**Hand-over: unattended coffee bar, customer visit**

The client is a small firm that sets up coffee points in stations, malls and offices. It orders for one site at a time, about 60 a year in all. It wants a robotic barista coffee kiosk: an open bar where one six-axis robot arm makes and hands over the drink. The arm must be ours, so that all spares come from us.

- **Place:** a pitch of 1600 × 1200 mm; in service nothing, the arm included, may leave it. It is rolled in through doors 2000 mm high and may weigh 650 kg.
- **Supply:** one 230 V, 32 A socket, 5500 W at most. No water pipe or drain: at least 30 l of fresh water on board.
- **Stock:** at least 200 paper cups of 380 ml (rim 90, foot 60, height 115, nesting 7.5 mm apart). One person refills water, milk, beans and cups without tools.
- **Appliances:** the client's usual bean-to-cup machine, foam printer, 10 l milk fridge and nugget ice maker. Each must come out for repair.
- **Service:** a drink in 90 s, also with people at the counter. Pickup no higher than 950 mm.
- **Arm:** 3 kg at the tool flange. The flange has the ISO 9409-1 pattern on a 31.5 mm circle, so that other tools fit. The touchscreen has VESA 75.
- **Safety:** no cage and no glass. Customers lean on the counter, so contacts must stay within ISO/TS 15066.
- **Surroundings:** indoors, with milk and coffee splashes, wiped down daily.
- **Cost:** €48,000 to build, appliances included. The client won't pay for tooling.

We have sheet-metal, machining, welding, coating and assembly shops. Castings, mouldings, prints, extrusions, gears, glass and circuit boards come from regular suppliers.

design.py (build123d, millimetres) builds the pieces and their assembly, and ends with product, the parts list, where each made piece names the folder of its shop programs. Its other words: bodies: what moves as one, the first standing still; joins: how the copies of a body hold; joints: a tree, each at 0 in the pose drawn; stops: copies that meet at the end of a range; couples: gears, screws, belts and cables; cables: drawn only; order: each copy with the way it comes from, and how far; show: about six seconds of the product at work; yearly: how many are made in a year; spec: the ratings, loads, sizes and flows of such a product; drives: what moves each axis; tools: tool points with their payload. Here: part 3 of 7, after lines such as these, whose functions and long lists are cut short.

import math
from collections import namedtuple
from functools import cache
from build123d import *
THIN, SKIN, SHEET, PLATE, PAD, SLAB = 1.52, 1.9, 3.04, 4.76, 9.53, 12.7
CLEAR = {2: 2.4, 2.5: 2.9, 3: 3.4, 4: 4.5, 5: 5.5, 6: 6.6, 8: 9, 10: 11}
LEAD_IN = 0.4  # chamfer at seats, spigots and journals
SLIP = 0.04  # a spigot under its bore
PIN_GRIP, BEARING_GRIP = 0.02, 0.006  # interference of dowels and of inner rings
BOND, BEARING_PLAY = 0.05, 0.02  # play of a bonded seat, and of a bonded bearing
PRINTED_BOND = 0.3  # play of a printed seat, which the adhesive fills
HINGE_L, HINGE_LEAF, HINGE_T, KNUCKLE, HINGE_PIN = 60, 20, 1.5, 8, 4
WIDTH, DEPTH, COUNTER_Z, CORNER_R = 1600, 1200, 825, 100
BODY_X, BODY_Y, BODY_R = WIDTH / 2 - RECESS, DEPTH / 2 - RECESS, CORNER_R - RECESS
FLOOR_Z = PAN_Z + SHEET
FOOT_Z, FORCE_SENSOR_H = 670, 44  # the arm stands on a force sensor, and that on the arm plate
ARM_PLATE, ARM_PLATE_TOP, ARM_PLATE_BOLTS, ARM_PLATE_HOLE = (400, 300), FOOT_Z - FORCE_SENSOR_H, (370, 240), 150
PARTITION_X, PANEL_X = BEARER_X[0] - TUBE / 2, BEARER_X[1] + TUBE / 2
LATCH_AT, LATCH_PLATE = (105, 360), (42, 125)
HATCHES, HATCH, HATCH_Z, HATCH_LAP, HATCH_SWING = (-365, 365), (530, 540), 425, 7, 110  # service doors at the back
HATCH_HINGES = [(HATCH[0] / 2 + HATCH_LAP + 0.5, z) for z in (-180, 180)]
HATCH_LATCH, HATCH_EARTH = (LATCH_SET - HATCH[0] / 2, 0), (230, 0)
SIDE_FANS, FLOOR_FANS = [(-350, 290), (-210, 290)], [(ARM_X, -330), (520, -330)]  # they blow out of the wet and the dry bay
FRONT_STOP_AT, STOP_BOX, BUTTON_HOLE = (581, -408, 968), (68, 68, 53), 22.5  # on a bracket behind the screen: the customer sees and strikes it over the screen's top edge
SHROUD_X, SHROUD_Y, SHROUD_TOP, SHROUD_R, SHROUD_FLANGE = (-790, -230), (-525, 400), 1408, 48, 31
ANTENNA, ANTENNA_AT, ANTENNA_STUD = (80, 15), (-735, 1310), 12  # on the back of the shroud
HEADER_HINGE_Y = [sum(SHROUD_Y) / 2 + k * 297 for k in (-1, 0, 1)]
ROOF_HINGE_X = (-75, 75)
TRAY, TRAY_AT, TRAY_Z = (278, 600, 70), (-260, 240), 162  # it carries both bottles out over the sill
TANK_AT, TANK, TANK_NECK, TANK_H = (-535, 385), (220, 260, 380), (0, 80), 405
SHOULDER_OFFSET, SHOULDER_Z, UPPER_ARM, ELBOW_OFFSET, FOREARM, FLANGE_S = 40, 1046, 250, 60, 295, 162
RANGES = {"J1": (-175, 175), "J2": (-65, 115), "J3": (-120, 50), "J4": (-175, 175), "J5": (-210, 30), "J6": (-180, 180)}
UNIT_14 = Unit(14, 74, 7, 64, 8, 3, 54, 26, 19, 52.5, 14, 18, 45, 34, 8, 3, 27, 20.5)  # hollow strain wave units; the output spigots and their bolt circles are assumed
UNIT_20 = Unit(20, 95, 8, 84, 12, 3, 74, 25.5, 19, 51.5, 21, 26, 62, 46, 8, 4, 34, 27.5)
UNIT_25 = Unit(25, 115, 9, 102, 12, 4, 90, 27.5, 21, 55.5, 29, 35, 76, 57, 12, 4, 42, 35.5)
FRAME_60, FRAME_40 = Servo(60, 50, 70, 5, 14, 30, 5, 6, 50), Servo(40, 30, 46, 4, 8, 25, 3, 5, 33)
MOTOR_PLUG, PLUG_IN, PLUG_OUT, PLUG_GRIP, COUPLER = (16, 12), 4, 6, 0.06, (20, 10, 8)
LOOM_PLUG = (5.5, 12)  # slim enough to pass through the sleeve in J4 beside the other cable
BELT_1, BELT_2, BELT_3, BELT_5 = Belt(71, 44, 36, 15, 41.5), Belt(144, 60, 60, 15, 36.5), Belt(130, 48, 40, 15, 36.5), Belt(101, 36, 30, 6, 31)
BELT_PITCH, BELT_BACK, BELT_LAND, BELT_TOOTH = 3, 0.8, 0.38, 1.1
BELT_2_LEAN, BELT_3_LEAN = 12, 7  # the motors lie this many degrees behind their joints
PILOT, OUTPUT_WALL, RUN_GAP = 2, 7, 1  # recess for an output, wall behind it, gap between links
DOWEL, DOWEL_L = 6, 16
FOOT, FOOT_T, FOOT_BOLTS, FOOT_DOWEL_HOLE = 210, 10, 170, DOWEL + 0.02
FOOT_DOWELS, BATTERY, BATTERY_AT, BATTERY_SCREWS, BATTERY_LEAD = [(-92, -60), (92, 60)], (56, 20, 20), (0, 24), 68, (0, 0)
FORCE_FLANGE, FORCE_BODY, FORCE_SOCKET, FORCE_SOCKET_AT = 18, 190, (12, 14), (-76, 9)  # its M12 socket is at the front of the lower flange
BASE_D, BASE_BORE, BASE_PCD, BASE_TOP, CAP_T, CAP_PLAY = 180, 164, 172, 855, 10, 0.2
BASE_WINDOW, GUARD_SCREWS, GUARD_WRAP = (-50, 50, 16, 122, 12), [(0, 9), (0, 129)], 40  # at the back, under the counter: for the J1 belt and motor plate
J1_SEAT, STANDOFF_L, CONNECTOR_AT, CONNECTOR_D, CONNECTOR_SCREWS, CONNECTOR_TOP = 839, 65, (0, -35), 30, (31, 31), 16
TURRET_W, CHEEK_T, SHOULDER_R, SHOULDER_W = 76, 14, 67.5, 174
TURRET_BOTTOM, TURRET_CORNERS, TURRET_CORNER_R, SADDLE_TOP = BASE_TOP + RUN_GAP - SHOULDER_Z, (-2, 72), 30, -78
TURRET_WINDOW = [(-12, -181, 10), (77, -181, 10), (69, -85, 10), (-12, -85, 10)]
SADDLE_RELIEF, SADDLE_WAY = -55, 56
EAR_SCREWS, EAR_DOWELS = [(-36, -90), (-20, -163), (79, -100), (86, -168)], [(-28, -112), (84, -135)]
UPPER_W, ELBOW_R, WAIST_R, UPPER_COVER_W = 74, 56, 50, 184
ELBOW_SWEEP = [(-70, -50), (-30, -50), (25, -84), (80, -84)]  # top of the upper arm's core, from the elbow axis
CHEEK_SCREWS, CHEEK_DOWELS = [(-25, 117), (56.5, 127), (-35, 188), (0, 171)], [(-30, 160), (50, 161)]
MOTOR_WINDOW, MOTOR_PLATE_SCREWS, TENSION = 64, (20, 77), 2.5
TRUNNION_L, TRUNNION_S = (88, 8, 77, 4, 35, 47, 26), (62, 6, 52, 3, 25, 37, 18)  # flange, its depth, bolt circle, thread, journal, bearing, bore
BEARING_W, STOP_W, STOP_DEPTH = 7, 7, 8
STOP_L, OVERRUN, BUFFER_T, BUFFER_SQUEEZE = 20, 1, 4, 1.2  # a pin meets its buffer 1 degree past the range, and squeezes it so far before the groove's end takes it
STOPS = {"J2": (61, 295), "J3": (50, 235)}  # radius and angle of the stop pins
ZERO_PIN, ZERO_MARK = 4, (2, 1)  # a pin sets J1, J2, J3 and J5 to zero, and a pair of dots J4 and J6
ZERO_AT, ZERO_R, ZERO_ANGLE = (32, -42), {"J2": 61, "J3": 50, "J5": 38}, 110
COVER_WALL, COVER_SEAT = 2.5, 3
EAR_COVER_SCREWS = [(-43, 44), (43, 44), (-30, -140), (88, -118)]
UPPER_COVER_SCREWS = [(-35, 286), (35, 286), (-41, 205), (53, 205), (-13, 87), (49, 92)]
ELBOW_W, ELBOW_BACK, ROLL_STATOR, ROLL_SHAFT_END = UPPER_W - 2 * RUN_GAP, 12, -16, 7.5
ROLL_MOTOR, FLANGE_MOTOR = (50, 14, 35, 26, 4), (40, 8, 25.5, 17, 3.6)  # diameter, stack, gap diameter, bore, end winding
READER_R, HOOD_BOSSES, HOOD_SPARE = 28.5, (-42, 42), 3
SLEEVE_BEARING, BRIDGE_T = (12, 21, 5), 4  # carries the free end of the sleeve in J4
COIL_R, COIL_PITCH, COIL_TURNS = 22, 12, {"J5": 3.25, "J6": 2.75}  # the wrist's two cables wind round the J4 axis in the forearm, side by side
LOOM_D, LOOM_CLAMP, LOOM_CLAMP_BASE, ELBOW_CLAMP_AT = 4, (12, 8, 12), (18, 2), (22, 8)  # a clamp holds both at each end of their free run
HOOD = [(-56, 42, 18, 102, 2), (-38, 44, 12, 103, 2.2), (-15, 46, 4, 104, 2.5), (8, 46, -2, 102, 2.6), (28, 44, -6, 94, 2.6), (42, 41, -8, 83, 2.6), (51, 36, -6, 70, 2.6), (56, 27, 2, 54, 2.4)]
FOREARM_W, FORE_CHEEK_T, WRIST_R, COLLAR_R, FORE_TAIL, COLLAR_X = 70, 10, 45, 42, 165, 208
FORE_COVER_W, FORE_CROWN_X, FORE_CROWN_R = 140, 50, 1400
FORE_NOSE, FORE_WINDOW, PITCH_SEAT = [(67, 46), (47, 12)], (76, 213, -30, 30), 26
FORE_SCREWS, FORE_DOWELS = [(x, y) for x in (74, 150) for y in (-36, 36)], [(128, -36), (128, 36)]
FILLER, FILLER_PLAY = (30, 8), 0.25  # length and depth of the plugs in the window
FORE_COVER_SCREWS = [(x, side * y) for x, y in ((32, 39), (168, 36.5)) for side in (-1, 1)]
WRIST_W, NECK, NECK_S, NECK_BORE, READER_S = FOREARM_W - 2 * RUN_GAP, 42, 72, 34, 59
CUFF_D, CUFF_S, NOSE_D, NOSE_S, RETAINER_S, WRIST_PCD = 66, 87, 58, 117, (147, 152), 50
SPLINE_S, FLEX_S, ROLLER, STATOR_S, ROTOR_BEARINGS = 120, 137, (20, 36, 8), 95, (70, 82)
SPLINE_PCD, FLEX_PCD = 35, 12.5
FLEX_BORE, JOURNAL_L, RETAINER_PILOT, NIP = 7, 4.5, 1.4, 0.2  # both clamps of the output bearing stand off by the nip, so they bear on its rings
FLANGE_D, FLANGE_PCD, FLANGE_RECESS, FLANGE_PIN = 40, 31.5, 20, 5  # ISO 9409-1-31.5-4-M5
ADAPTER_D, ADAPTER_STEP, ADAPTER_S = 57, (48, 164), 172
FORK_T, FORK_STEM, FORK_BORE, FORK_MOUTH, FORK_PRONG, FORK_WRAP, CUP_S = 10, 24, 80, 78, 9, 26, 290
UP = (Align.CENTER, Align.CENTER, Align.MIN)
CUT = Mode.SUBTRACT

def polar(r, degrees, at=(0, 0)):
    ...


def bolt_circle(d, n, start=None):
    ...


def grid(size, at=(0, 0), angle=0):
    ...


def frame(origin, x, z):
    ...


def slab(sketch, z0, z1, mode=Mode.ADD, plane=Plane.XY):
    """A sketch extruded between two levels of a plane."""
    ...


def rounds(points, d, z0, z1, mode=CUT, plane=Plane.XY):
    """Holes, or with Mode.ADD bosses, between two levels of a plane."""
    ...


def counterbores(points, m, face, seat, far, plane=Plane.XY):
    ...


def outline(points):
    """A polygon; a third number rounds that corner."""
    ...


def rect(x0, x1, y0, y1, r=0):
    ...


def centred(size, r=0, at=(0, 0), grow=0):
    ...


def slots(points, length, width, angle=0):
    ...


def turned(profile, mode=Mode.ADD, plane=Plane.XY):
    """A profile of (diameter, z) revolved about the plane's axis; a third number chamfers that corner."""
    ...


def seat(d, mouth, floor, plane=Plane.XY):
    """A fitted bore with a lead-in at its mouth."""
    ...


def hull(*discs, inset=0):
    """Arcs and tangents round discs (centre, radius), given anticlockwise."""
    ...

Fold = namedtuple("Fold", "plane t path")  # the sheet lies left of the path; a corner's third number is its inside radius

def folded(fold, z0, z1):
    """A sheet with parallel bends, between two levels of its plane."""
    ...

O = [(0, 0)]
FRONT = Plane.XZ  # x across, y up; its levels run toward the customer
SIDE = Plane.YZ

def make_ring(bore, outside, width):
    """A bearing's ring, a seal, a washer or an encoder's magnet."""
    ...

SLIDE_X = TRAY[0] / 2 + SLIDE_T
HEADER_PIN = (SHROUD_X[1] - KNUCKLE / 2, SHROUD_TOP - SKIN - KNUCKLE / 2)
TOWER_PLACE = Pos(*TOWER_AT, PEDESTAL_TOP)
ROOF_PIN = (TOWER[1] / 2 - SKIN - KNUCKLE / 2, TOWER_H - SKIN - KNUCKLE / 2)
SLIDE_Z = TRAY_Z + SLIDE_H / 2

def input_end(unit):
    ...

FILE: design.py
@cache
def make_reducer_input(unit):
    low = input_end(unit)
    with BuildPart() as p:
        turned([(unit.bore, low), (unit.in_d, low, 0.3), (unit.in_d, -unit.depth - 0.4), (unit.shaft, -unit.depth - 0.4), (unit.shaft, unit.out + 1, 0.5), (unit.bore, unit.out + 1)])
        rounds(bolt_circle(unit.in_pcd, 6), 3, low, low + 5)
    return p.part


@cache
def make_servo(size, length):
    """Its face lies on z = 0 and the shaft looks up; the encoder's cap is at the far end."""
    with BuildPart() as p:
        slab(centred((size.side, size.side), size.side / 8), -length, 0)
        for z in (-10, 20 - length):
            slab(centred((size.side, size.side), grow=1) - centred((size.side, size.side), size.side / 8, grow=-0.6), z - 1, z, CUT)
        rounds(O, size.pilot, 0, 2.5, Mode.ADD)
        rounds(O, size.shaft + 0.1, -20, 2.5)
        rounds(bolt_circle(size.pcd, 4), CLEAR[size.m], -size.flange, 0)
        rounds(bolt_circle(size.pcd + 4, 4), size.m + 9, -length, -size.flange)
        slab(Pos(0, -size.socket) * plug_nose(), size.side / 2 - PLUG_IN, size.side / 2, CUT, SIDE)
    return p.part


def plug_nose(tight=0):
    """One round corner keys it."""
    x, y = ((size + tight) / 2 - 1 for size in MOTOR_PLUG)
    return outline([(-x, -y), (x, -y), (x, y, 4), (-x, y)])


@cache
def make_motor_plug():
    with BuildPart() as p:
        slab(centred(MOTOR_PLUG, 3), 0, PLUG_OUT)
        slab(plug_nose(PLUG_GRIP), -PLUG_IN, 0)
    return p.part


@cache
def make_harness_coupler():
    """The socket; the loom's plug stands half its length out of the -x end."""
    mouth = LOOM_PLUG[1] / 2 - COUPLER[0] / 2
    with BuildPart() as p:
        slab(rect(mouth, COUPLER[0] / 2, -COUPLER[1] / 2, COUPLER[1] / 2, 1), 0, COUPLER[2])
        rounds([(0, COUPLER[2] / 2)], LOOM_PLUG[0] - PLUG_GRIP, mouth, mouth + LOOM_PLUG[1] / 2, plane=SIDE)
    return p.part


LOOM_CLAMP_H = FORE_WINDOW[3] - COIL_R  # of its cables, above its base


@cache
def make_cable_clamp():
    """It snaps shut on two cables, which run along y."""
    with BuildPart() as p:
        slab(centred((LOOM_CLAMP_BASE[0], LOOM_CLAMP[1])), 0, LOOM_CLAMP_BASE[1])
        slab(centred(LOOM_CLAMP), 0, LOOM_CLAMP[2])
        rounds([(side * COIL_PITCH / 4, LOOM_CLAMP_H) for side in (-1, 1)], LOOM_D, -LOOM_CLAMP[1], LOOM_CLAMP[1], plane=FRONT)
    return p.part


def make_encoder_battery():
    with BuildPart() as p:
        slab(centred(BATTERY, 3), -BATTERY[2], 0)
        slab(slots(O, BATTERY_SCREWS + 10, 10), -3, 0)
        rounds(bolt_circle(BATTERY_SCREWS, 2, 0), CLEAR[3], -3, 0)
    return p.part


@cache
def make_servo_shaft(size):
    with BuildPart() as p:
        turned([(0, -20), (size.shaft, -20), (size.shaft, size.reach, 0.5), (0, size.reach)])
        slab(rect(0, size.shaft / 2 + 0.4 * size.key, -size.key / 2, size.key / 2), size.reach - 16, size.reach - 2)  # key
    return p.part


def pitch_r(teeth):
    return teeth * BELT_PITCH / (2 * math.pi)


def centres(belt):
    """The distance between the pulleys at which the belt is taut."""
    spare, step = (belt.teeth - (belt.driven + belt.driver) / 2) * BELT_PITCH, pitch_r(belt.driven) - pitch_r(belt.driver)
    return (spare + math.sqrt(spare**2 - 8 * step**2)) / 4


def belt_run(belt):
    """Slope of the straight runs in degrees, and their length."""
    slope = math.asin((pitch_r(belt.driven) - pitch_r(belt.driver)) / centres(belt))
    return math.degrees(slope), centres(belt) * math.cos(slope)

def belt_point(belt, s, h):
    """The point s along the loop, clockwise from the top of the driven pulley, and h outside the pitch line."""
    r1, r2, far, (slope, run) = pitch_r(belt.driven), pitch_r(belt.driver), (centres(belt), 0), belt_run(belt)
    wrap = r2 * math.radians(180 - 2 * slope)
    s %= belt.teeth * BELT_PITCH
    if s < run:
        return polar(s, -slope, polar(r1 + h, 90 - slope))
    if s < run + wrap:
        return polar(r2 + h, 90 - slope - math.degrees((s - run) / r2), far)
    if s < 2 * run + wrap:
        return polar(s - run - wrap, 180 + slope, polar(r2 + h, slope - 90, far))
    return polar(r1 + h, slope - 90 - math.degrees((s - 2 * run - wrap) / r1))


def first_tooth(belt):
    """Where along the loop a tooth lies, if a groove of the driven pulley is on +x."""
    return pitch_r(belt.driven) * math.radians(90 - belt_run(belt)[0]) % BELT_PITCH


def driver_phase(belt):
    slope, run = belt_run(belt)
    return 90 - slope - math.degrees((first_tooth(belt) - run) % BELT_PITCH / pitch_r(belt.driver))


def make_belt(belt):
    tooth = [(-0.9, 0), (-0.45, BELT_TOOTH), (0.45, BELT_TOOTH), (0.9, 0)]
    inside = [belt_point(belt, first_tooth(belt) + k * BELT_PITCH + u, -BELT_LAND - h) for k in range(belt.teeth) for u, h in tooth]
    with BuildPart() as p:
        slab(hull(((0, 0), pitch_r(belt.driven) + BELT_BACK), ((centres(belt), 0), pitch_r(belt.driver) + BELT_BACK)), -belt.width / 2, belt.width / 2)
        slab(outline(inside), -belt.width / 2, belt.width / 2, CUT)
    return p.part


def pulley_teeth(teeth):
    with BuildSketch() as s:
        Circle(pitch_r(teeth) - BELT_LAND)
        with PolarLocations(pitch_r(teeth) - BELT_LAND - 0.3, teeth):
            Circle(1.05, mode=CUT)
    return s.sketch


@cache
def make_input_pulley(unit, teeth, width, plane):
    """Centred on the reducer's input end, and screwed to it through a web of 4."""
    end, outer = input_end(unit), -plane - width / 2 - 0.5
    with BuildPart() as p:
        slab(pulley_teeth(teeth), min(outer, end - 4), max(width / 2 + 0.5 - plane, end + 3))
        rounds(O, unit.in_d, end, 0)
        rounds(O, unit.bore, end - 4, end)
        rounds(O, unit.in_d + 1, end - 20, end - 4)
        rounds(bolt_circle(unit.in_pcd, 6), CLEAR[3], end - 4, end)
    return p.part


@cache
def make_motor_pulley(size, teeth, width):
    """Flanged and keyed; the belt's middle lies on z = 0."""
    face, rim, hub = width / 2 + 0.7, 2 * pitch_r(teeth) + 4, size.shaft + 10
    with BuildPart() as p:
        slab(pulley_teeth(teeth), -face, face)
        for side in (-1, 1):
            rounds(O, rim, side * face, side * (face + 1), Mode.ADD)
        rounds(O, hub, -face - 7, -face, Mode.ADD)
        rounds(O, size.shaft, -30, 30)
        slab(rect(0, size.shaft / 2 + 0.46 * size.key, -size.key / 2, size.key / 2), -30, 30, CUT)
        rounds([(0, -face - 4)], 3, 0, hub, plane=FRONT)
    return p.part


def make_stator(motor):
    d, stack, gap, _, winding = motor
    with BuildPart() as p:
        turned([(gap, 0), (gap + 1.5, 0), (gap + 1.5, -winding, 1), (d - 3.5, -winding, 1), (d - 3.5, 0), (d, 0), (d, stack),
                (d - 3.5, stack), (d - 3.5, stack + winding, 1), (gap + 1.5, stack + winding, 1), (gap + 1.5, stack), (gap, stack)])
    return p.part


def make_rotor(motor):
    return make_ring(motor[3], motor[2] - 1, motor[1])


def make_roll_reader():
    with BuildPart() as p:
        slab(slots(O, 2 * READER_R + 8, 26, 90), 0, 1.6)
        rounds(O, 16, 0, 1.6)
        rounds(bolt_circle(2 * READER_R, 2), CLEAR[3], 0, 1.6)
        slab(centred((8, 5), at=(0, 16.5)), -4, 0)
    return p.part


def make_flange_reader():
    with BuildPart() as p:
        slab(slots(O, 31, 15, 90), 0, 1.6)
        rounds(READER_SCREWS, CLEAR[2.5], 0, 1.6)
        slab(centred((5, 5), at=(0, 6)), 1.6, 4.2)
    return p.part


@cache
def make_stop_buffer():
    with BuildPart() as p:
        Cylinder(STOP_W / 2, BUFFER_T, align=UP)
    return p.part


def make_base_connector():
    """Its flange lies inside the base, so that it comes out through the window, and through the J1 belt, with the loom on it."""
    with BuildPart() as p:
        turned([(0, -40), (CONNECTOR_D - 1, -40, 2), (CONNECTOR_D - 1, -3), (CONNECTOR_D - 0.4, -3), (CONNECTOR_D - 0.4, CONNECTOR_TOP), (0, CONNECTOR_TOP)])
        slab(centred((40, 40), 4), FOOT_T, CONNECTOR_TOP - 1)
        rounds(grid(CONNECTOR_SCREWS), 3, FOOT_T, CONNECTOR_TOP)
    return p.part


# ================================================================ arm: base
BASE_TUBE_L = BASE_TOP - CAP_T - FOOT_Z - FOOT_T
BASE_SCREWS = bolt_circle(BASE_PCD, 8)
STANDOFF_AT = grid(MOTOR_PLATE_SCREWS, (0, centres(BELT_1)), 90)
BATTERY_HOLES = [polar(BATTERY_SCREWS / 2, a, BATTERY_AT) for a in (0, 180)]
SLEEVE_SCREWS, SLEEVE_FLANGE = bolt_circle(UNIT_20.out_pcd, 2, 0), 2  # between the screws of the J1 output


def dowel_seats(depth):
    """One dowel places a foot and a second, in a slot, clocks it."""
    rounds(FOOT_DOWELS[:1], FOOT_DOWEL_HOLE, 0, depth)
    slab(slots(FOOT_DOWELS[1:], DOWEL + 3, FOOT_DOWEL_HOLE, math.degrees(math.atan2(*FOOT_DOWELS[1][::-1]))), 0, depth, CUT)


def make_base_force_sensor():
    """Its gauged body joins two flanges with the foot's hole pattern, and feels a push anywhere on the arm."""
    with BuildPart() as p:
        rounds(O, FORCE_BODY, 0, FORCE_SENSOR_H, Mode.ADD)
        for z in (0, FORCE_SENSOR_H - FORCE_FLANGE):
            slab(centred((FOOT, FOOT), 20), z, z + FORCE_FLANGE)
        rounds(O, ARM_PLATE_HOLE, 0, FORCE_SENSOR_H)
        rounds(grid((FOOT_BOLTS, FOOT_BOLTS)), 10, 0, FORCE_SENSOR_H)
        dowel_seats(DOWEL_L / 2 + 1)
        rounds(FOOT_DOWELS, FOOT_DOWEL_HOLE, FORCE_SENSOR_H - DOWEL_L / 2, FORCE_SENSOR_H)
        rounds([FORCE_SOCKET_AT], FORCE_SOCKET[0], FOOT / 2, FOOT / 2 + FORCE_SOCKET[1], Mode.ADD, FRONT)
    return p.part


def make_arm_foot():
    """It is bolted down onto the force sensor."""
    top = FOOT_T + PILOT
    with BuildPart() as p:
        slab(centred((FOOT, FOOT), 20), 0, top)
        rounds(O, BASE_D + 2 * BOND, FOOT_T, top)
        rounds(grid((FOOT_BOLTS, FOOT_BOLTS)), CLEAR[10], 0, top)
        dowel_seats(top)
        counterbores(BASE_SCREWS, 4, 0, 5, FOOT_T)
        rounds([CONNECTOR_AT], CONNECTOR_D, 0, FOOT_T)
        rounds([BATTERY_LEAD], CLEAR[8], 0, FOOT_T)
        rounds(STANDOFF_AT, CLEAR[8], 0, FOOT_T)  # a driver reaches the J1 motor plate's screws through these
        rounds(grid(CONNECTOR_SCREWS, CONNECTOR_AT), CLEAR[3], 0, FOOT_T)
        rounds(BATTERY_HOLES, 3, 0, FOOT_T)
    return p.part


def make_base_tube():
    with BuildPart() as p:
        turned([(BASE_BORE, 0, LEAD_IN), (BASE_D, 0, LEAD_IN), (BASE_D, BASE_TUBE_L, LEAD_IN), (BASE_BORE, BASE_TUBE_L, LEAD_IN)])
        rounds(BASE_SCREWS, 4, 0, 10)
        rounds(BASE_SCREWS, 4, BASE_TUBE_L - 10, BASE_TUBE_L)
        slab(rect(*BASE_WINDOW), -BASE_D, 0, CUT, FRONT)
        rounds(GUARD_SCREWS, 4, -BASE_D, 0, plane=FRONT)
    return p.part


GUARD_APEX, GUARD_LEG = (0, BASE_D / 2 / math.cos(math.radians(GUARD_WRAP))), BASE_D / 2 * math.tan(math.radians(GUARD_WRAP)) + 5
BELT_GUARD = Fold(Plane.XY, THIN, [polar(GUARD_LEG, 180 + GUARD_WRAP, GUARD_APEX), (*GUARD_APEX, BASE_D / 2), polar(GUARD_LEG, -GUARD_WRAP, GUARD_APEX)])


def make_belt_guard():
    with BuildPart() as p:
        folded(BELT_GUARD, GUARD_SCREWS[0][1] - 6, GUARD_SCREWS[1][1] + 6)
        rounds(GUARD_SCREWS, CLEAR[4], -BASE_D, 0, plane=FRONT)
    return p.part


def make_base_cap():
    """Its top lies on z = 0. The J1 reducer hangs under it."""
    under, flange = -CAP_T - PILOT, J1_SEAT + UNIT_20.flange - BASE_TOP
    with BuildPart() as p:
        turned([(UNIT_20.body, 0), (BASE_D, 0), (BASE_D, -CAP_T, LEAD_IN), (BASE_BORE - CAP_PLAY, -CAP_T), (BASE_BORE - CAP_PLAY, under, LEAD_IN),
                (UNIT_20.od + 1, under), (UNIT_20.od + 1, flange), (UNIT_20.body, flange, LEAD_IN)])
        turned([(BASE_BORE - 12, 0), (BASE_D, 0), (BASE_D, -6.6), (BASE_D - 1.8, -5), (BASE_BORE - 2, -5)], CUT)  # ledge for the screws, and a lead-in for the base seal
        rounds(BASE_SCREWS, CLEAR[4], under, 0)
        rounds(bolt_circle(UNIT_20.pcd, UNIT_20.screws), UNIT_20.m, flange, 0)
        rounds(STANDOFF_AT, 4, under, under + 7.5)
        rounds([ZERO_AT], ZERO_PIN, under, 0)
    return p.part


@cache
def make_motor_plate():
    """Slides along x to tension the belt."""
    corners = [(30.5, 25.4, 5), (16.5, 43.5, 4), (-16.5, 43.5, 4), (-30.5, 25.4, 5)]
    with BuildPart() as p:
        slab(outline(corners + [(-x, -y, r) for x, y, r in corners]), 0, SHEET)
        rounds(O, FRAME_60.pilot + 0.2, 0, SHEET)
        rounds(bolt_circle(FRAME_60.pcd, 4), CLEAR[5], 0, SHEET)
        slab(slots(grid(MOTOR_PLATE_SCREWS), CLEAR[4] + TENSION, CLEAR[4]), 0, SHEET, CUT)
    return p.part


def cable_sleeve(unit, length, bearing=None):
    """Lines a spinning hollow shaft; its collar sits in the link on the output, and its far end may run in a bearing."""
    d, bore, collar = unit.bore - 1.6, unit.bore - 4, unit.shaft + 1.7
    end = [(bearing[0] - PRINTED_BOND, -length), (bearing[0] - PRINTED_BOND, bearing[2] + 1 - length), (d, bearing[2] + 1.5 - length)] if bearing else [(d, -length)]
    turned([(bore, -length), *end, (d, -5), (collar, -5, 0.5), (collar, 0), (collar + 7, 0), (collar + 7, SLEEVE_FLANGE), (bore, SLEEVE_FLANGE, 1.5)])


@cache
def make_base_cable_sleeve():
    """One of two halves, which close round the loom once its plugs have passed the bare shaft."""
    with BuildPart() as p:
        cable_sleeve(UNIT_20, 80)
        slab(rect(-BASE_D, 0.1, -BASE_D, BASE_D), -BASE_D, BASE_D, CUT)
        slab(slots([(SLEEVE_SCREWS[0][0] - 4, 0)], 16, 8), 0, SLEEVE_FLANGE)
        rounds(SLEEVE_SCREWS[:1], CLEAR[3], 0, SLEEVE_FLANGE)
    return p.part


BRIDGE_X = ELBOW_BACK + 1.6  # on the J4 reader


def make_roll_cable_sleeve():
    with BuildPart() as p:
        cable_sleeve(UNIT_14, OUTPUT_WALL + UNIT_14.out + ELBOW_R + BRIDGE_X + 1 + SLEEVE_BEARING[2], SLEEVE_BEARING)
    return p.part


def make_sleeve_bridge():
    _, outside, width = SLEEVE_BEARING
    with BuildPart() as p:
        slab(slots(O, 2 * READER_R + 8, 10, 90), 0, BRIDGE_T)
        rounds(O, outside + 5, 0, width + 1, Mode.ADD)
        seat(outside + PRINTED_BOND, width + 1, 1)
        rounds(O, outside - 3, 0, 1)
        rounds(bolt_circle(2 * READER_R, 2), CLEAR[3], 0, BRIDGE_T)
    return p.part


# ================================================================ arm: features that the three forks share
def output_seat(unit, face, level, plane=Plane.XY):
    """Room for a reducer that reaches in from a face, the pilot for its output at that level, and the holes behind it."""
    way = math.copysign(1, level - face)
    if abs(level - face) > PILOT:
        rounds(O, unit.od + 3, face, level - way * PILOT, plane=plane)
    seat(unit.out_d, level - way * PILOT, level, plane)
    rounds(O, unit.shaft + 2, level, level + way * OUTPUT_WALL, plane=plane)
    rounds(bolt_circle(unit.out_pcd, unit.out_n), CLEAR[unit.out_m], level, level + way * OUTPUT_WALL, plane=plane)


def reducer_seat(unit, face, far, plane=Plane.XY):
    seat(unit.body, face, far, plane)
    rounds(bolt_circle(unit.pcd, unit.screws), unit.m, face, face + math.copysign(10, far - face), plane=plane)


def trunnion_screws(size):
    return [polar(size[2] / 2, a) for a in (30, 150, 210, 330)]


def trunnion_seat(size, face, plane=Plane.XY):
    floor = face - math.copysign(size[1], face)
    seat(size[0], face, floor, plane)
    rounds(trunnion_screws(size), size[3], floor, floor - math.copysign(11, face), plane=plane)


def bearing_seat(size, face, far, plane=Plane.XY):
    seat(size[5] + BEARING_PLAY, face, face + math.copysign(BEARING_W + 0.5, face), plane)
    rounds(O, size[5] - 4, face, far, plane=plane)


def groove_ends(joint, past=(DOWEL + STOP_W) / 2):
    """The angles so far past the pin where it meets a buffer: the middles of the two buffers, or of the groove's metal ends."""
    r, pin = STOPS[joint]
    beyond = OVERRUN + math.degrees(past / r)
    return pin - RANGES[joint][1] - beyond, pin - RANGES[joint][0] + beyond


def stop_groove(joint, face):
    """The buffers lie on a step at each end, and the pin's tip meets the step."""
    for (start, end), depth in ((groove_ends(joint), BUFFER_T), (groove_ends(joint, BUFFER_SQUEEZE - (STOP_W - DOWEL) / 2), STOP_DEPTH)):
        with BuildSketch() as s:
            SlotArc(CenterArc((0, 0), STOPS[joint][0], start, end - start, mode=Mode.PRIVATE), STOP_W)
        slab(s.sketch, face - depth, face, CUT)


def zero_hole(joint, z0, z1, plane=Plane.XY):
    rounds([polar(ZERO_R[joint], ZERO_ANGLE)], ZERO_PIN, z0, z1, plane=plane)


def zero_mark(at, face, plane):
    rounds([at], ZERO_MARK[0], face, face - math.copysign(ZERO_MARK[1], face), plane=plane)


def core_holes(screws, dowels, m, width):
    for side in (-1, 1):
        rounds(screws, m, side * width / 2, side * (width / 2 - m - 6))
        rounds(dowels, DOWEL - PIN_GRIP, side * width / 2, side * (width / 2 - DOWEL_L / 2 - 1))


def cheek_holes(screws, dowels, cover, m, inner, outer):
    counterbores(screws, m, outer, outer - math.copysign(m + 1, outer), inner)
    rounds(dowels, DOWEL + 0.02, inner, outer)
    rounds(cover, 3, outer, outer - math.copysign(7, outer))


def trunnion(size):
    """Its flange lies sunk in the hub, below z = 0."""
    flange, depth, _, m, journal, _, bore = size
    with BuildPart() as p:
        turned([(bore, -depth, 1), (flange - SLIP, -depth, LEAD_IN), (flange - SLIP, 0), (journal + 3, 0), (journal + 3, RUN_GAP), (journal + BEARING_GRIP, RUN_GAP),
                (journal + BEARING_GRIP, RUN_GAP + BEARING_W, LEAD_IN), (bore, RUN_GAP + BEARING_W, 1)])
        counterbores(trunnion_screws(size), m, 0, -m - 0.2, -depth)
    return p.part


@cache
def make_trunnion():
    return trunnion(TRUNNION_L)


def make_wrist_trunnion():
    return trunnion(TRUNNION_S)


def trunnion_bush(size):
    """Keeps the harness off the metal."""
    depth, bore, end = size[1], size[6] - 0.3, RUN_GAP + BEARING_W
    with BuildPart() as p:
        turned([(bore - 2, -depth, 0.4), (bore, -depth), (bore, end), (bore + 5, end), (bore + 5, end + 1.5), (bore - 2, end + 1.5, 1)])
    return p.part


@cache
def make_trunnion_bush():
    return trunnion_bush(TRUNNION_L)


def make_wrist_bush():
    return trunnion_bush(TRUNNION_S)


@cache
def side_cover(discs, screws, rim, top, edge, crown=None):
    """The right-hand shell on a cheek, with rounded edges and screw wells; crown: (x of its highest line, radius)."""
    def dome(inset):
        with BuildPart() as solid:
            slab(hull(*discs, inset=inset), rim, top - inset + bool(crown))
            if crown:
                rounds([(crown[0], top - crown[1])], 2 * (crown[1] - inset), -100, 100, Mode.INTERSECT, FRONT)
            fillet(solid.faces().sort_by(Axis.Z)[-1].edges(), edge - inset)
        return solid.part

    outer, room = dome(0), dome(COVER_WALL)
    with BuildPart() as hollow:
        add(room)
        rounds(screws, 9.5, rim, top)
    with BuildPart() as p:
        add(outer)
        add(hollow.part, mode=CUT)
        counterbores(screws, 3, top, rim + COVER_SEAT, rim)
    return p.part


def left_hand(cover):
    with BuildPart() as p:
        add(cover)
        mirror(about=Plane.XY, mode=Mode.REPLACE)
    return p.part


# ================================================================ arm: turret, about the J2 axis
TURRET = (((0, 0), SHOULDER_R), *(((x, TURRET_BOTTOM + TURRET_CORNER_R), TURRET_CORNER_R) for x in TURRET_CORNERS))
MOTOR_2 = polar(centres(BELT_2), BELT_2_LEAN - 90)
YAW = Plane((SHOULDER_OFFSET, 0, 0), x_dir=(0, 0, 1), z_dir=(0, 1, 0))  # along the J1 axis
EAR = (TURRET_W / 2, TURRET_W / 2 + CHEEK_T)


def make_saddle():
    with BuildPart() as p:
        slab(hull(*TURRET) & rect(-200, 200, -300, SADDLE_TOP), -EAR[0], EAR[0])
        slab(outline(TURRET_WINDOW), -EAR[0], EAR[0], CUT)
        slab(Rot(0, 0, RANGES["J2"][1] - 90) * rect(-200, 0, SADDLE_RELIEF, 0), -EAR[0], EAR[0], CUT)  # the upper arm passes here at its stop
        rounds([ZERO_AT], ZERO_PIN, TURRET_BOTTOM, MOTOR_2[1], plane=YAW)
        output_seat(UNIT_20, TURRET_BOTTOM, TURRET_BOTTOM + PILOT, YAW)
        rounds(SLEEVE_SCREWS, 3, TURRET_BOTTOM, MOTOR_2[1], plane=YAW)
        rounds(O, SADDLE_WAY, MOTOR_2[1], SADDLE_TOP, plane=YAW)  # way for the driver
        core_holes(EAR_SCREWS, EAR_DOWELS, 5, TURRET_W)
    return p.part


def make_saddle_plug():
    """Two ribs on its thin skirt spring against the bore."""
    skirt, ribs = SADDLE_WAY - 0.6, SADDLE_WAY + 0.4
    with BuildPart() as p:
        turned([(0, 0), (skirt - 2, 0), (skirt - 2, -6), (skirt, -6), (ribs, -4.5), (ribs, -4), (skirt, -4), (ribs, -2.5), (ribs, -2), (skirt, -2), (skirt, 0), (SADDLE_WAY + 5, 0), (SADDLE_WAY + 5, 1.5, 0.8), (0, 1.5)])
    return p.part


def motor_window(at, lean):
    return Pos(*at) * Rot(0, 0, lean) * centred((MOTOR_WINDOW, MOTOR_WINDOW), 10)


def make_drive_ear():
    with BuildPart() as p:
        slab(hull(*TURRET) - motor_window(MOTOR_2, BELT_2_LEAN), -EAR[1], -EAR[0])
        reducer_seat(UNIT_25, -EAR[0], -EAR[1])
        rounds(grid(MOTOR_PLATE_SCREWS, MOTOR_2, BELT_2_LEAN - 90), 4, -EAR[1], 10 - EAR[1])
        cheek_holes(EAR_SCREWS, EAR_DOWELS, EAR_COVER_SCREWS, 5, -EAR[0], -EAR[1])
    return p.part


def make_support_ear():
    with BuildPart() as p:
        slab(hull(*TURRET) - outline(TURRET_WINDOW), *EAR)
        bearing_seat(TRUNNION_L, *EAR)
        rounds([polar(*STOPS["J2"])], DOWEL + 0.02, *EAR)
        zero_hole("J2", *EAR)
        cheek_holes(EAR_SCREWS, EAR_DOWELS, EAR_COVER_SCREWS, 5, *EAR)
    return p.part


def make_right_shoulder_cover():
    return side_cover(TURRET, tuple(EAR_COVER_SCREWS), EAR[1], SHOULDER_W / 2, 22)


def make_left_shoulder_cover():
    return left_hand(make_right_shoulder_cover())


# ================================================================ arm: upper arm, about the J2 axis
MOTOR_3 = polar(centres(BELT_3), BELT_3_LEAN - 90, (0, UPPER_ARM))
UPPER = ((MOTOR_3, WAIST_R), ((0, UPPER_ARM), ELBOW_R))
AT_ELBOW = Plane((0, UPPER_ARM, 0), x_dir=(1, 0, 0), z_dir=(0, 0, 1))
CHEEK = (UPPER_W / 2, UPPER_W / 2 + CHEEK_T)
CABLE_WAY = rect(-2, 30, 0, MOTOR_3[1], 10)


def make_upper_arm():
    sweep = [(x, UPPER_ARM + y, 12 * (0 < k < 3)) for k, (x, y) in enumerate(ELBOW_SWEEP)]
    level = UNIT_25.out - EAR[0]
    hub, fork, elbow = hull(((0, 0), SHOULDER_R), (MOTOR_3, WAIST_R - 1)), hull(*UPPER), outline([*sweep, (80, 400), (-70, 400)])
    with BuildSketch() as side:
        add([hub, fork])
        fillet(side.vertices().filter_by(lambda v: v.X < 0).sort_by_distance((MOTOR_3[0] - WAIST_R, MOTOR_3[1], 0))[0], 12)
        add(elbow, mode=CUT)
    with BuildPart() as p:
        slab(side.sketch - motor_window(MOTOR_3, BELT_3_LEAN), -CHEEK[0], CHEEK[0])
        output_seat(UNIT_25, -CHEEK[0], level)
        rounds(O, UNIT_25.out_pcd + 9, level + OUTPUT_WALL, CHEEK[0])
        trunnion_seat(TRUNNION_L, CHEEK[0])
        slab(CABLE_WAY, level + OUTPUT_WALL, CHEEK[0], CUT)
        stop_groove("J2", CHEEK[0])
        zero_hole("J2", CHEEK[0] - 7, CHEEK[0])
        core_holes(CHEEK_SCREWS, CHEEK_DOWELS, 5, UPPER_W)
    return p.part


def make_drive_cheek():
    with BuildPart() as p:
        slab(hull(*UPPER) - motor_window(MOTOR_3, BELT_3_LEAN), -CHEEK[1], -CHEEK[0])
        reducer_seat(UNIT_20, -CHEEK[0], -CHEEK[1], AT_ELBOW)
        rounds(grid(MOTOR_PLATE_SCREWS, MOTOR_3, BELT_3_LEAN - 90), 4, -CHEEK[1], 10 - CHEEK[1])
        cheek_holes(CHEEK_SCREWS, CHEEK_DOWELS, UPPER_COVER_SCREWS, 5, -CHEEK[0], -CHEEK[1])
    return p.part


def make_support_cheek():
    with BuildPart() as p:
        slab(hull(*UPPER) - motor_window(MOTOR_3, BELT_3_LEAN) - rect(-2, 30, MOTOR_3[1] - 43, MOTOR_3[1], 10), *CHEEK)
        bearing_seat(TRUNNION_L, *CHEEK, AT_ELBOW)
        rounds([polar(*STOPS["J3"])], DOWEL + 0.02, *CHEEK, plane=AT_ELBOW)
        zero_hole("J3", *CHEEK, AT_ELBOW)
        cheek_holes(CHEEK_SCREWS, CHEEK_DOWELS, UPPER_COVER_SCREWS, 5, *CHEEK)
    return p.part


def make_right_upper_arm_cover():
    return side_cover(UPPER, tuple(UPPER_COVER_SCREWS), CHEEK[1], UPPER_COVER_W / 2, 28)


def make_left_upper_arm_cover():
    return left_hand(make_right_upper_arm_cover())


# ================================================================ arm: elbow, about the J3 axis
ROLL = Plane((0, ELBOW_OFFSET, 0), x_dir=(0, 1, 0), z_dir=(1, 0, 0))  # along the J4 axis, rearward
HOOD_SCREWS = [polar(READER_R, a) for a in HOOD_BOSSES]
ELBOW_WAY = (7, 28, 0, 52, 10)


def make_elbow_housing():
    half, level = ELBOW_W / 2, UNIT_20.out - CHEEK[0]
    with BuildPart() as p:
        Cylinder(ELBOW_R, ELBOW_W)
        slab(rect(-ELBOW_R, ELBOW_BACK, 0, ELBOW_OFFSET), -half, half)
        rounds(O, ELBOW_W, -ELBOW_R, ELBOW_BACK, Mode.ADD, ROLL)
        slab(outline([(ELBOW_BACK, 32), (80, 32), (80, 120), (ELBOW_BACK, 120)]), -half, half, CUT)  # opens the J4 motor's bore
        output_seat(UNIT_20, -half, level)
        rounds(O, UNIT_20.out_pcd + 9, level + OUTPUT_WALL, half)
        trunnion_seat(TRUNNION_L, half)
        slab(rect(*ELBOW_WAY), -2, half, CUT)  # cable way
        stop_groove("J3", half)
        zero_hole("J3", half - 7, half)
        zero_mark((-COLLAR_R - 2, 0), -ELBOW_R, ROLL)
        reducer_seat(UNIT_14, -ELBOW_R, UNIT_14.depth + 0.5 - ELBOW_R, ROLL)
        rounds(O, ROLL_MOTOR[0] - 2, -ELBOW_R, ELBOW_BACK, plane=ROLL)
        seat(ROLL_MOTOR[0] + BOND, ELBOW_BACK, ROLL_STATOR, ROLL)
        rounds(bolt_circle(2 * READER_R, 2) + HOOD_SCREWS, 3, ELBOW_BACK - 8, ELBOW_BACK, plane=ROLL)
    return p.part


def hood_body(wall):
    """The hood's outside, or with a wall the room in it."""
    sections = []
    for k, (x, half, bottom, top, n) in enumerate(HOOD):
        x += -wall if k == 0 else -wall * (k / (len(HOOD) - 1)) ** 2
        swell = lambda c: math.copysign(abs(c) ** (2 / n), c)
        ring = [(x, (top + bottom) / 2 + ((top - bottom) / 2 - wall) * swell(s), (half - wall) * swell(c)) for c, s in (polar(1, a) for a in range(-90, 270, 20))]
        sections.append(Wire([Edge.make_spline([Vector(q) for q in ring], periodic=True, parameters=list(range(len(ring) + 1)))]))
    return Solid.make_loft(sections)


def cheek_relief(wall):
    """Flats on both sides of the hood, where the upper arm's cheeks pass when J3 runs into its stop."""
    swept = Rot(0, 0, BELT_3_LEAN + HOOD_SPARE - RANGES["J3"][0]) * rect(-150, ELBOW_R + RUN_GAP + wall, -150, 0)
    for side in (-1, 1):
        slab(swept, *sorted((side * (ELBOW_W / 2 - wall), side * ELBOW_W)), CUT)


def make_elbow_hood():
    half = ELBOW_W / 2 + 0.5
    with BuildPart() as room:
        add(hood_body(COVER_WALL))
        cheek_relief(COVER_WALL)
        rounds(HOOD_SCREWS, 9.5, ELBOW_BACK, 80, plane=ROLL)
    with BuildPart() as p:
        add(hood_body(0))
        cheek_relief(0)
        add(room.part, mode=CUT)
        rounds(O, 2 * (ELBOW_R + RUN_GAP), -60, 60)
        slab(rect(0, 80, -20, 24), -60, 60, CUT)
        slab(outline([(-80, -20), (ELBOW_BACK, -20), (ELBOW_BACK, ELBOW_OFFSET + 16), (-80, ELBOW_OFFSET + 16)]), -half, half, CUT)
        counterbores(HOOD_SCREWS, 3, 80, ELBOW_BACK + COVER_SEAT, ELBOW_BACK, ROLL)
    return p.part


def make_j4_rotor_shaft():
    end, bore = -ELBOW_R - input_end(UNIT_14), ROLL_MOTOR[3] - SLIP
    with BuildPart() as p:
        turned([(UNIT_14.bore, end), (UNIT_14.in_d, end), (UNIT_14.in_d, end - 3, LEAD_IN), (31, end - 3), (31, ROLL_STATOR), (bore, ROLL_STATOR), (bore, ROLL_SHAFT_END, 0.3), (UNIT_14.bore, ROLL_SHAFT_END)])
        rounds(bolt_circle(UNIT_14.in_pcd, 6), 3.2, end, ROLL_SHAFT_END)
    return p.part


# ================================================================ arm: forearm, about the J5 axis
FORE = (((0, 0), WRIST_R), ((FORE_TAIL, 0), COLLAR_R))
FORE_CHEEK = (FOREARM_W / 2, FOREARM_W / 2 + FORE_CHEEK_T)
FORE_END = FOREARM - ELBOW_R - RUN_GAP
TAPER_R = 56  # of the cone that blends the forearm's corners into its collar


def forearm_outside():
    top = [(0, WRIST_R), (FORE_TAIL, COLLAR_R), (COLLAR_X, COLLAR_R)]
    nose = [(COLLAR_X, FORE_NOSE[0][1]), *FORE_NOSE]
    slab(outline(top + [(x, -y) for x, y in top[::-1]]) & outline(nose + [(x, -y) for x, y in nose[::-1]]), -FORE_CHEEK[0], FORE_CHEEK[0])
    turned([(2 * TAPER_R, FORE_TAIL), (2 * COLLAR_R, COLLAR_X), (2 * TAPER_R, COLLAR_X)], CUT, SIDE)
    rounds(O, 2 * COLLAR_R, COLLAR_X, FORE_END, Mode.ADD, SIDE)


def make_forearm():
    level = FOREARM - ELBOW_R - UNIT_14.out
    with BuildPart() as p:
        forearm_outside()
        slab(rect(*FORE_WINDOW, 10), -COLLAR_R, COLLAR_R, CUT)
        output_seat(UNIT_14, FORE_END, level, SIDE)
        rounds(O, UNIT_14.out_pcd + 8, 0, level - OUTPUT_WALL, plane=SIDE)  # way for the driver
        core_holes(FORE_SCREWS, FORE_DOWELS, 4, FOREARM_W)
        zero_mark((FORE_END - 3, 0), COLLAR_R, FRONT)
    return p.part


@cache
def make_forearm_filler():
    """Closes the end of the forearm's window, behind a cheek."""
    _, end, low, high = FORE_WINDOW
    with BuildPart() as p:
        forearm_outside()
        slab(rect(end - FILLER[0], end - 2 * BOND, low + FILLER_PLAY, high - FILLER_PLAY, 10), FORE_CHEEK[0] - FILLER[1], COLLAR_R, Mode.INTERSECT)
    return p.part


def make_wrist_drive_cheek():
    motor = (centres(BELT_5), 0)
    with BuildPart() as p:
        slab(hull(*FORE), *FORE_CHEEK)
        rounds(O, UNIT_14.od, PITCH_SEAT, FORE_CHEEK[0], Mode.ADD)
        reducer_seat(UNIT_14, PITCH_SEAT, FORE_CHEEK[1])
        slab(slots([motor], FRAME_40.pilot + 0.4 + TENSION, FRAME_40.pilot + 0.4), *FORE_CHEEK, CUT)
        slab(slots([(motor[0] + x, y) for x, y in bolt_circle(FRAME_40.pcd, 4)], 5 + TENSION, 5), *FORE_CHEEK, CUT)
        cheek_holes(FORE_SCREWS, FORE_DOWELS, FORE_COVER_SCREWS, 4, *FORE_CHEEK)
    return p.part


def make_wrist_support_cheek():
    with BuildPart() as p:
        slab(hull(*FORE) - rect(78, 185, -23, 23, 10), -FORE_CHEEK[1], -FORE_CHEEK[0])  # the J5 motor comes out through the window
        bearing_seat(TRUNNION_S, -FORE_CHEEK[0], -FORE_CHEEK[1])
        zero_hole("J5", -FORE_CHEEK[1], -FORE_CHEEK[0])
        cheek_holes(FORE_SCREWS, FORE_DOWELS, FORE_COVER_SCREWS, 4, -FORE_CHEEK[0], -FORE_CHEEK[1])
    return p.part


@cache
def make_forearm_cover():
    return side_cover(FORE, tuple(FORE_COVER_SCREWS), FORE_CHEEK[1], FORE_COVER_W / 2, 13, (FORE_CROWN_X, FORE_CROWN_R))


# ================================================================ arm: wrist, about the J5 axis; its round pieces along the tool
TOOL_AXIS = Plane((0, 0, 0), x_dir=(0, 0, 1), z_dir=(0, -1, 0))
NECK_SCREWS, NOSE_SCREWS, READER_SCREWS = bolt_circle(WRIST_PCD, 4), bolt_circle(WRIST_PCD, 4, 0), bolt_circle(25, 2)
LEAD_AT = [(-12.5, 0)]  # the J6 motor's lead
FORK_SCREWS = [(-6.5, 0), (6.5, 0)]
FLANGE_PIN_AT = [(0, FLANGE_PCD / 2)]
J6_MARKS = Plane((0, 0, 0), x_dir=(1, -1, 0), z_dir=(-1, -1, 0))  # between two screws, at the back


def wrist_neck(play=0):
    with BuildSketch() as side:
        Circle(WRIST_R)
        Rectangle(NECK + 2 * play, NECK_S, align=(Align.CENTER, Align.MAX))
        fillet(side.vertices().filter_by(lambda v: -WRIST_R < v.Y < -1), 10)
    return side.sketch

def make_wrist_hub():
    half, level = WRIST_W / 2, PITCH_SEAT - UNIT_14.out
    with BuildPart() as p:
        Cylinder(WRIST_R, WRIST_W)
        slab(wrist_neck(), -NECK / 2, NECK / 2)
        output_seat(UNIT_14, half, level)
        rounds(O, UNIT_14.out_pcd + 8, level - OUTPUT_WALL, -half)
        trunnion_seat(TRUNNION_S, -half)
        zero_hole("J5", -half, 7 - half)
        seat(NECK_BORE, NECK_S, READER_S, TOOL_AXIS)
        rounds(LEAD_AT, 8.5, 0, READER_S, plane=TOOL_AXIS)
        rounds(READER_SCREWS, 2.5, READER_S - 6, READER_S, plane=TOOL_AXIS)
        rounds(NECK_SCREWS, 3, NECK_S - 9, NECK_S, plane=TOOL_AXIS)
    return p.part


def make_wrist_cuff():
    """Fairs the barrel into the J6 housing, which traps it."""
    with BuildPart() as p:
        turned([(NOSE_D + 0.4, 20), (CUFF_D, 20), (CUFF_D, CUFF_S, LEAD_IN), (NOSE_D + 0.4, CUFF_S)])
        rounds(O, 2 * WRIST_R + 0.2, -CUFF_D, CUFF_D, plane=SIDE)
        slab(Rot(0, 0, 180) * wrist_neck(0.2), -NECK / 2 - 0.2, NECK / 2 + 0.2, CUT, SIDE)
    return p.part


def make_j6_motor_housing():
    (rear, front), bore = ROTOR_BEARINGS, 16 + BEARING_PLAY
    with BuildPart() as p:
        turned([(bore, rear, 0.3), (NECK_BORE - SLIP, rear, LEAD_IN), (NECK_BORE - SLIP, NECK_S), (NOSE_D, NECK_S, LEAD_IN), (NOSE_D, CUFF_S), (CUFF_D, CUFF_S, LEAD_IN), (CUFF_D, NOSE_S, 1),
                (FLANGE_MOTOR[0] + 0.02, NOSE_S, LEAD_IN), (FLANGE_MOTOR[0] + 0.02, STATOR_S), (38, STATOR_S), (38, front + 5), (bore, front + 5, 0.3), (bore, front), (14, front), (14, rear + 5), (bore, rear + 5)])
        counterbores(NECK_SCREWS, 3, NOSE_S, NECK_S + 33, NECK_S)
        rounds(NOSE_SCREWS, 3, NOSE_S - 10, NOSE_S)
        rounds(LEAD_AT, 5.5, rear, front + 5)
    return p.part


def make_j6_rotor_shaft():
    shoulder, bore = ROTOR_BEARINGS[1] + 5, FLANGE_MOTOR[3] - SLIP
    hub = SPLINE_S - 8.6
    with BuildPart() as p:
        turned([(0, 64), (8 - SLIP, 64, 0.3), (8 - SLIP, 69), (8 + BEARING_GRIP, 69.5), (8 + BEARING_GRIP, shoulder), (10, shoulder), (10, shoulder + 3), (19, shoulder + 3), (19, STATOR_S), (bore, STATOR_S), (bore, STATOR_S + 9, 0.3),
                (8, STATOR_S + 9), (8, hub), (4.99, hub), (4.99, SPLINE_S + 1, 0.3), (0, SPLINE_S + 1)])
    return p.part


def make_wrist_nose():
    end = RETAINER_S[0] - RETAINER_PILOT - NIP
    with BuildPart() as p:
        turned([(40, NOSE_S, LEAD_IN), (NOSE_D, NOSE_S), (NOSE_D, end, LEAD_IN), (ROLLER[1], end, LEAD_IN), (ROLLER[1], RETAINER_S[0] - ROLLER[2]), (30, RETAINER_S[0] - ROLLER[2]), (30, SPLINE_S), (40, SPLINE_S)])
        rounds(NOSE_SCREWS, CLEAR[3], NOSE_S, RETAINER_S[0])
        rounds(bolt_circle(SPLINE_PCD, 6), 2.5, SPLINE_S, SPLINE_S + 7)
    return p.part


def make_bearing_retainer():
    """Centred on the output bearing's split outer ring, which it squeezes."""
    (ring, front), back = RETAINER_S, RETAINER_S[0] - RETAINER_PILOT
    with BuildPart() as p:
        turned([(32, ring), (ROLLER[1] + BEARING_PLAY, ring), (ROLLER[1] + BEARING_PLAY, back, 0.3), (NOSE_D, back, LEAD_IN), (NOSE_D, front), (32, front, LEAD_IN)])
        counterbores(NOSE_SCREWS, 3, front, front - 3, back)
        zero_mark((0, front - 2.5), NOSE_D / 2, J6_MARKS)
    return p.part


def make_clamp_ring():
    """Between the flexspline and the flange; it clamps the output bearing's inner ring."""
    ring, end, hub = RETAINER_S[0] - ROLLER[2], RETAINER_S[0] - JOURNAL_L - NIP, ROLLER[0] - 0.1
    with BuildPart() as p:
        turned([(FLEX_BORE + SLIP, FLEX_S), (24, FLEX_S), (24, ring), (hub, ring), (hub, end, LEAD_IN), (FLEX_BORE + SLIP, end)])
        rounds(bolt_circle(FLEX_PCD, 6), CLEAR[2], FLEX_S, FLANGE_S)
    return p.part


def make_tool_flange():
    """Its spigot centres the flexspline, and is turned in one set-up with the bearing's journal."""
    stub, back, tip, spigot = RETAINER_S[0] - JOURNAL_L, RETAINER_S[1] + RUN_GAP, FLEX_S - 2, FLEX_BORE - 0.01
    with BuildPart() as p:
        turned([(0, tip), (spigot, tip, 0.3), (spigot, stub), (ROLLER[0], stub, LEAD_IN), (ROLLER[0], RETAINER_S[0]), (24, RETAINER_S[0], LEAD_IN), (24, back), (FLANGE_D - 0.02, back), (FLANGE_D - 0.02, FLANGE_S, LEAD_IN),
                (FLANGE_RECESS, FLANGE_S, LEAD_IN), (FLANGE_RECESS, FLANGE_S - 4), (0, FLANGE_S - 4)])
        rounds(bolt_circle(FLANGE_PCD, 4), 5, back, FLANGE_S)
        rounds(FLANGE_PIN_AT, FLANGE_PIN - PIN_GRIP, FLANGE_S - 7, FLANGE_S)
        rounds(bolt_circle(FLEX_PCD, 6), 2, stub, stub + 6)
    return p.part


def make_roller_ring(inner):
    """The row of crossed rollers is drawn as a ridge on the inner ring, in the outer ring's track."""
    bore, outside, width = ROLLER
    d, h, c = 27.7, 2.12, width / 2
    with BuildPart() as p:
        if inner:
            turned([(bore, 0, 0.4), (d - 0.5, 0), (d - 0.5, c - h), (d, c - h), (d + 2 * h, c), (d, c + h), (d - 0.5, c + h), (d - 0.5, width), (bore, width, 0.4)])
        else:
            turned([(d + 0.5, 0), (outside, 0, 0.4), (outside, width, 0.4), (d + 0.5, width), (d + 0.5, c + h), (d + 0.5 + 2 * h, c), (d + 0.5, c - h)])
    return p.part


def make_circular_spline():
    with BuildPart() as p:
        turned([(28.3, -5), (40, -5, 0.3), (40, 0, 0.3), (28.3, 0)])
        rounds(bolt_circle(SPLINE_PCD, 6), CLEAR[2.5], -5, 0)
    return p.part


def make_flexspline():
    end = FLEX_S - SPLINE_S
    with BuildPart() as p:
        turned([(27.3, -5), (27.9, -5), (27.9, end - 1.4), (17.5, end - 1.4), (17.5, end), (FLEX_BORE, end), (FLEX_BORE, end - 2), (27.3, end - 2)])
        rounds(bolt_circle(FLEX_PCD, 6), CLEAR[2], 0, end)
    return p.part


def make_wave_generator():
    with BuildPart() as p:
        turned([(5, -8.6), (12.5, -8.6), (12.5, -4.6), (27, -4.6), (27, 0), (5, 0)])
        rounds([(0, -6.6)], 3, 0, 10, plane=FRONT)
    return p.part


def make_fork_adapter():
    skirt = RETAINER_S[1] + RUN_GAP
    with BuildPart() as p:
        turned([(0, FLANGE_S), (FLANGE_D + 0.02, FLANGE_S), (FLANGE_D + 0.02, skirt, LEAD_IN), (ADAPTER_D, skirt, LEAD_IN), (ADAPTER_D, ADAPTER_STEP[1], 1), ADAPTER_STEP, (ADAPTER_STEP[0], ADAPTER_S, 1), (0, ADAPTER_S)])
        counterbores(bolt_circle(FLANGE_PCD, 4), 5, ADAPTER_S, FLANGE_S + 3, FLANGE_S)
        counterbores(FORK_SCREWS, 4, FLANGE_S, FLANGE_S + 4.5, ADAPTER_S)
        rounds(FLANGE_PIN_AT, FLANGE_PIN + 0.1, FLANGE_S, FLANGE_S + 7)
        zero_mark((0, skirt + 2.5), ADAPTER_D / 2, J6_MARKS)
    return p.part


def make_cup_fork():
    """About the cup's axis; the stem runs up +y to the adapter."""
    inner, outer, root = FORK_BORE / 2, FORK_BORE / 2 + FORK_PRONG, CUP_S - ADAPTER_S
    with BuildSketch() as s:
        Circle(outer)
        Rectangle(FORK_STEM, root, align=(Align.CENTER, Align.MIN))
        fillet(s.vertices().filter_by(lambda v: 1 < v.Y < outer), 60)
        Circle(inner, mode=CUT)
        Polygon((0, 0), polar(3 * outer, 180 + FORK_WRAP), polar(3 * outer, -FORK_WRAP), align=None, mode=CUT)
        Rectangle(FORK_MOUTH, outer, align=(Align.CENTER, Align.MAX), mode=CUT)
        fillet(s.vertices().filter_by(lambda v: v.Y < -inner / 3), 2)
    with BuildPart() as p:
        slab(s.sketch, -FORK_T / 2, FORK_T / 2)
        rounds(FORK_SCREWS, 4, -root, 9 - root, plane=FRONT)
    return p.part


# ================================================================ places
HOME = Location()
ON_COUNTER = Pos(0, 0, COUNTER_Z)
ALONG_X, ALONG_Y = SIDE.location, frame((0, 0, 0), (1, 0, 0), (0, 1, 0))
REAR = frame((0, BODY_Y, 0), (-1, 0, 0), (0, 1, 0))
PANEL = Pos(PANEL_X + PLATE, 0, 0) * ALONG_X
LATCH = Pos(BODY_X, *LATCH_AT) * ALONG_X
HEADER = Pos(SHROUD_X[1], 0, 0) * ALONG_X
HEADER_HINGES = [Pos(HEADER_PIN[0], y, HEADER_PIN[1]) * ALONG_Y for y in HEADER_HINGE_Y]
ROOF_HINGES = [TOWER_PLACE * frame((x, *ROOF_PIN), (0, 0, 1), (1, 0, 0)) for x in ROOF_HINGE_X]
HEADER_LEAVES, ROOF_LEAVES = ([place * Rot(0, 0, 90) for place in hinges] for hinges in (HEADER_HINGES, ROOF_HINGES))
HATCH_PLACES = [REAR * Pos(-x, HATCH_Z) * Rot(0, 0, 180 * (x > 0)) for x in HATCHES]
PANEL_HINGES = [place * frame((*at, SKIN + KNUCKLE / 2), (-1, 0, 0), (0, 1, 0)) for place in HATCH_PLACES for at in HATCH_HINGES]
LATCHES = [LATCH, *(place * Pos(*HATCH_LATCH, SKIN) for place in HATCH_PLACES)]
FANS = [*(Pos(*at, FLOOR_Z) for at in FLOOR_FANS), *(Pos(SKIN - BODY_X, *at) * ALONG_X for at in SIDE_FANS)]
FRONT_STOP, TANK_PLACE, TRAY_PLACE = Pos(*FRONT_STOP_AT), Pos(*TANK_AT, FLOOR_Z), Pos(*TRAY_AT, TRAY_Z)
SLIDES = [frame((TRAY_AT[0] + side * SLIDE_X, TRAY_AT[1], SLIDE_Z), (0, 1, 0), (-side, 0, 0)) for side in (-1, 1)]
SHROUD_WALL, ANTENNA_PLACE = Pos(SHROUD_X[0], 0, 0) * ALONG_X, Pos(ANTENNA_AT[0], SHROUD_Y[1], ANTENNA_AT[1]) * ALONG_Y
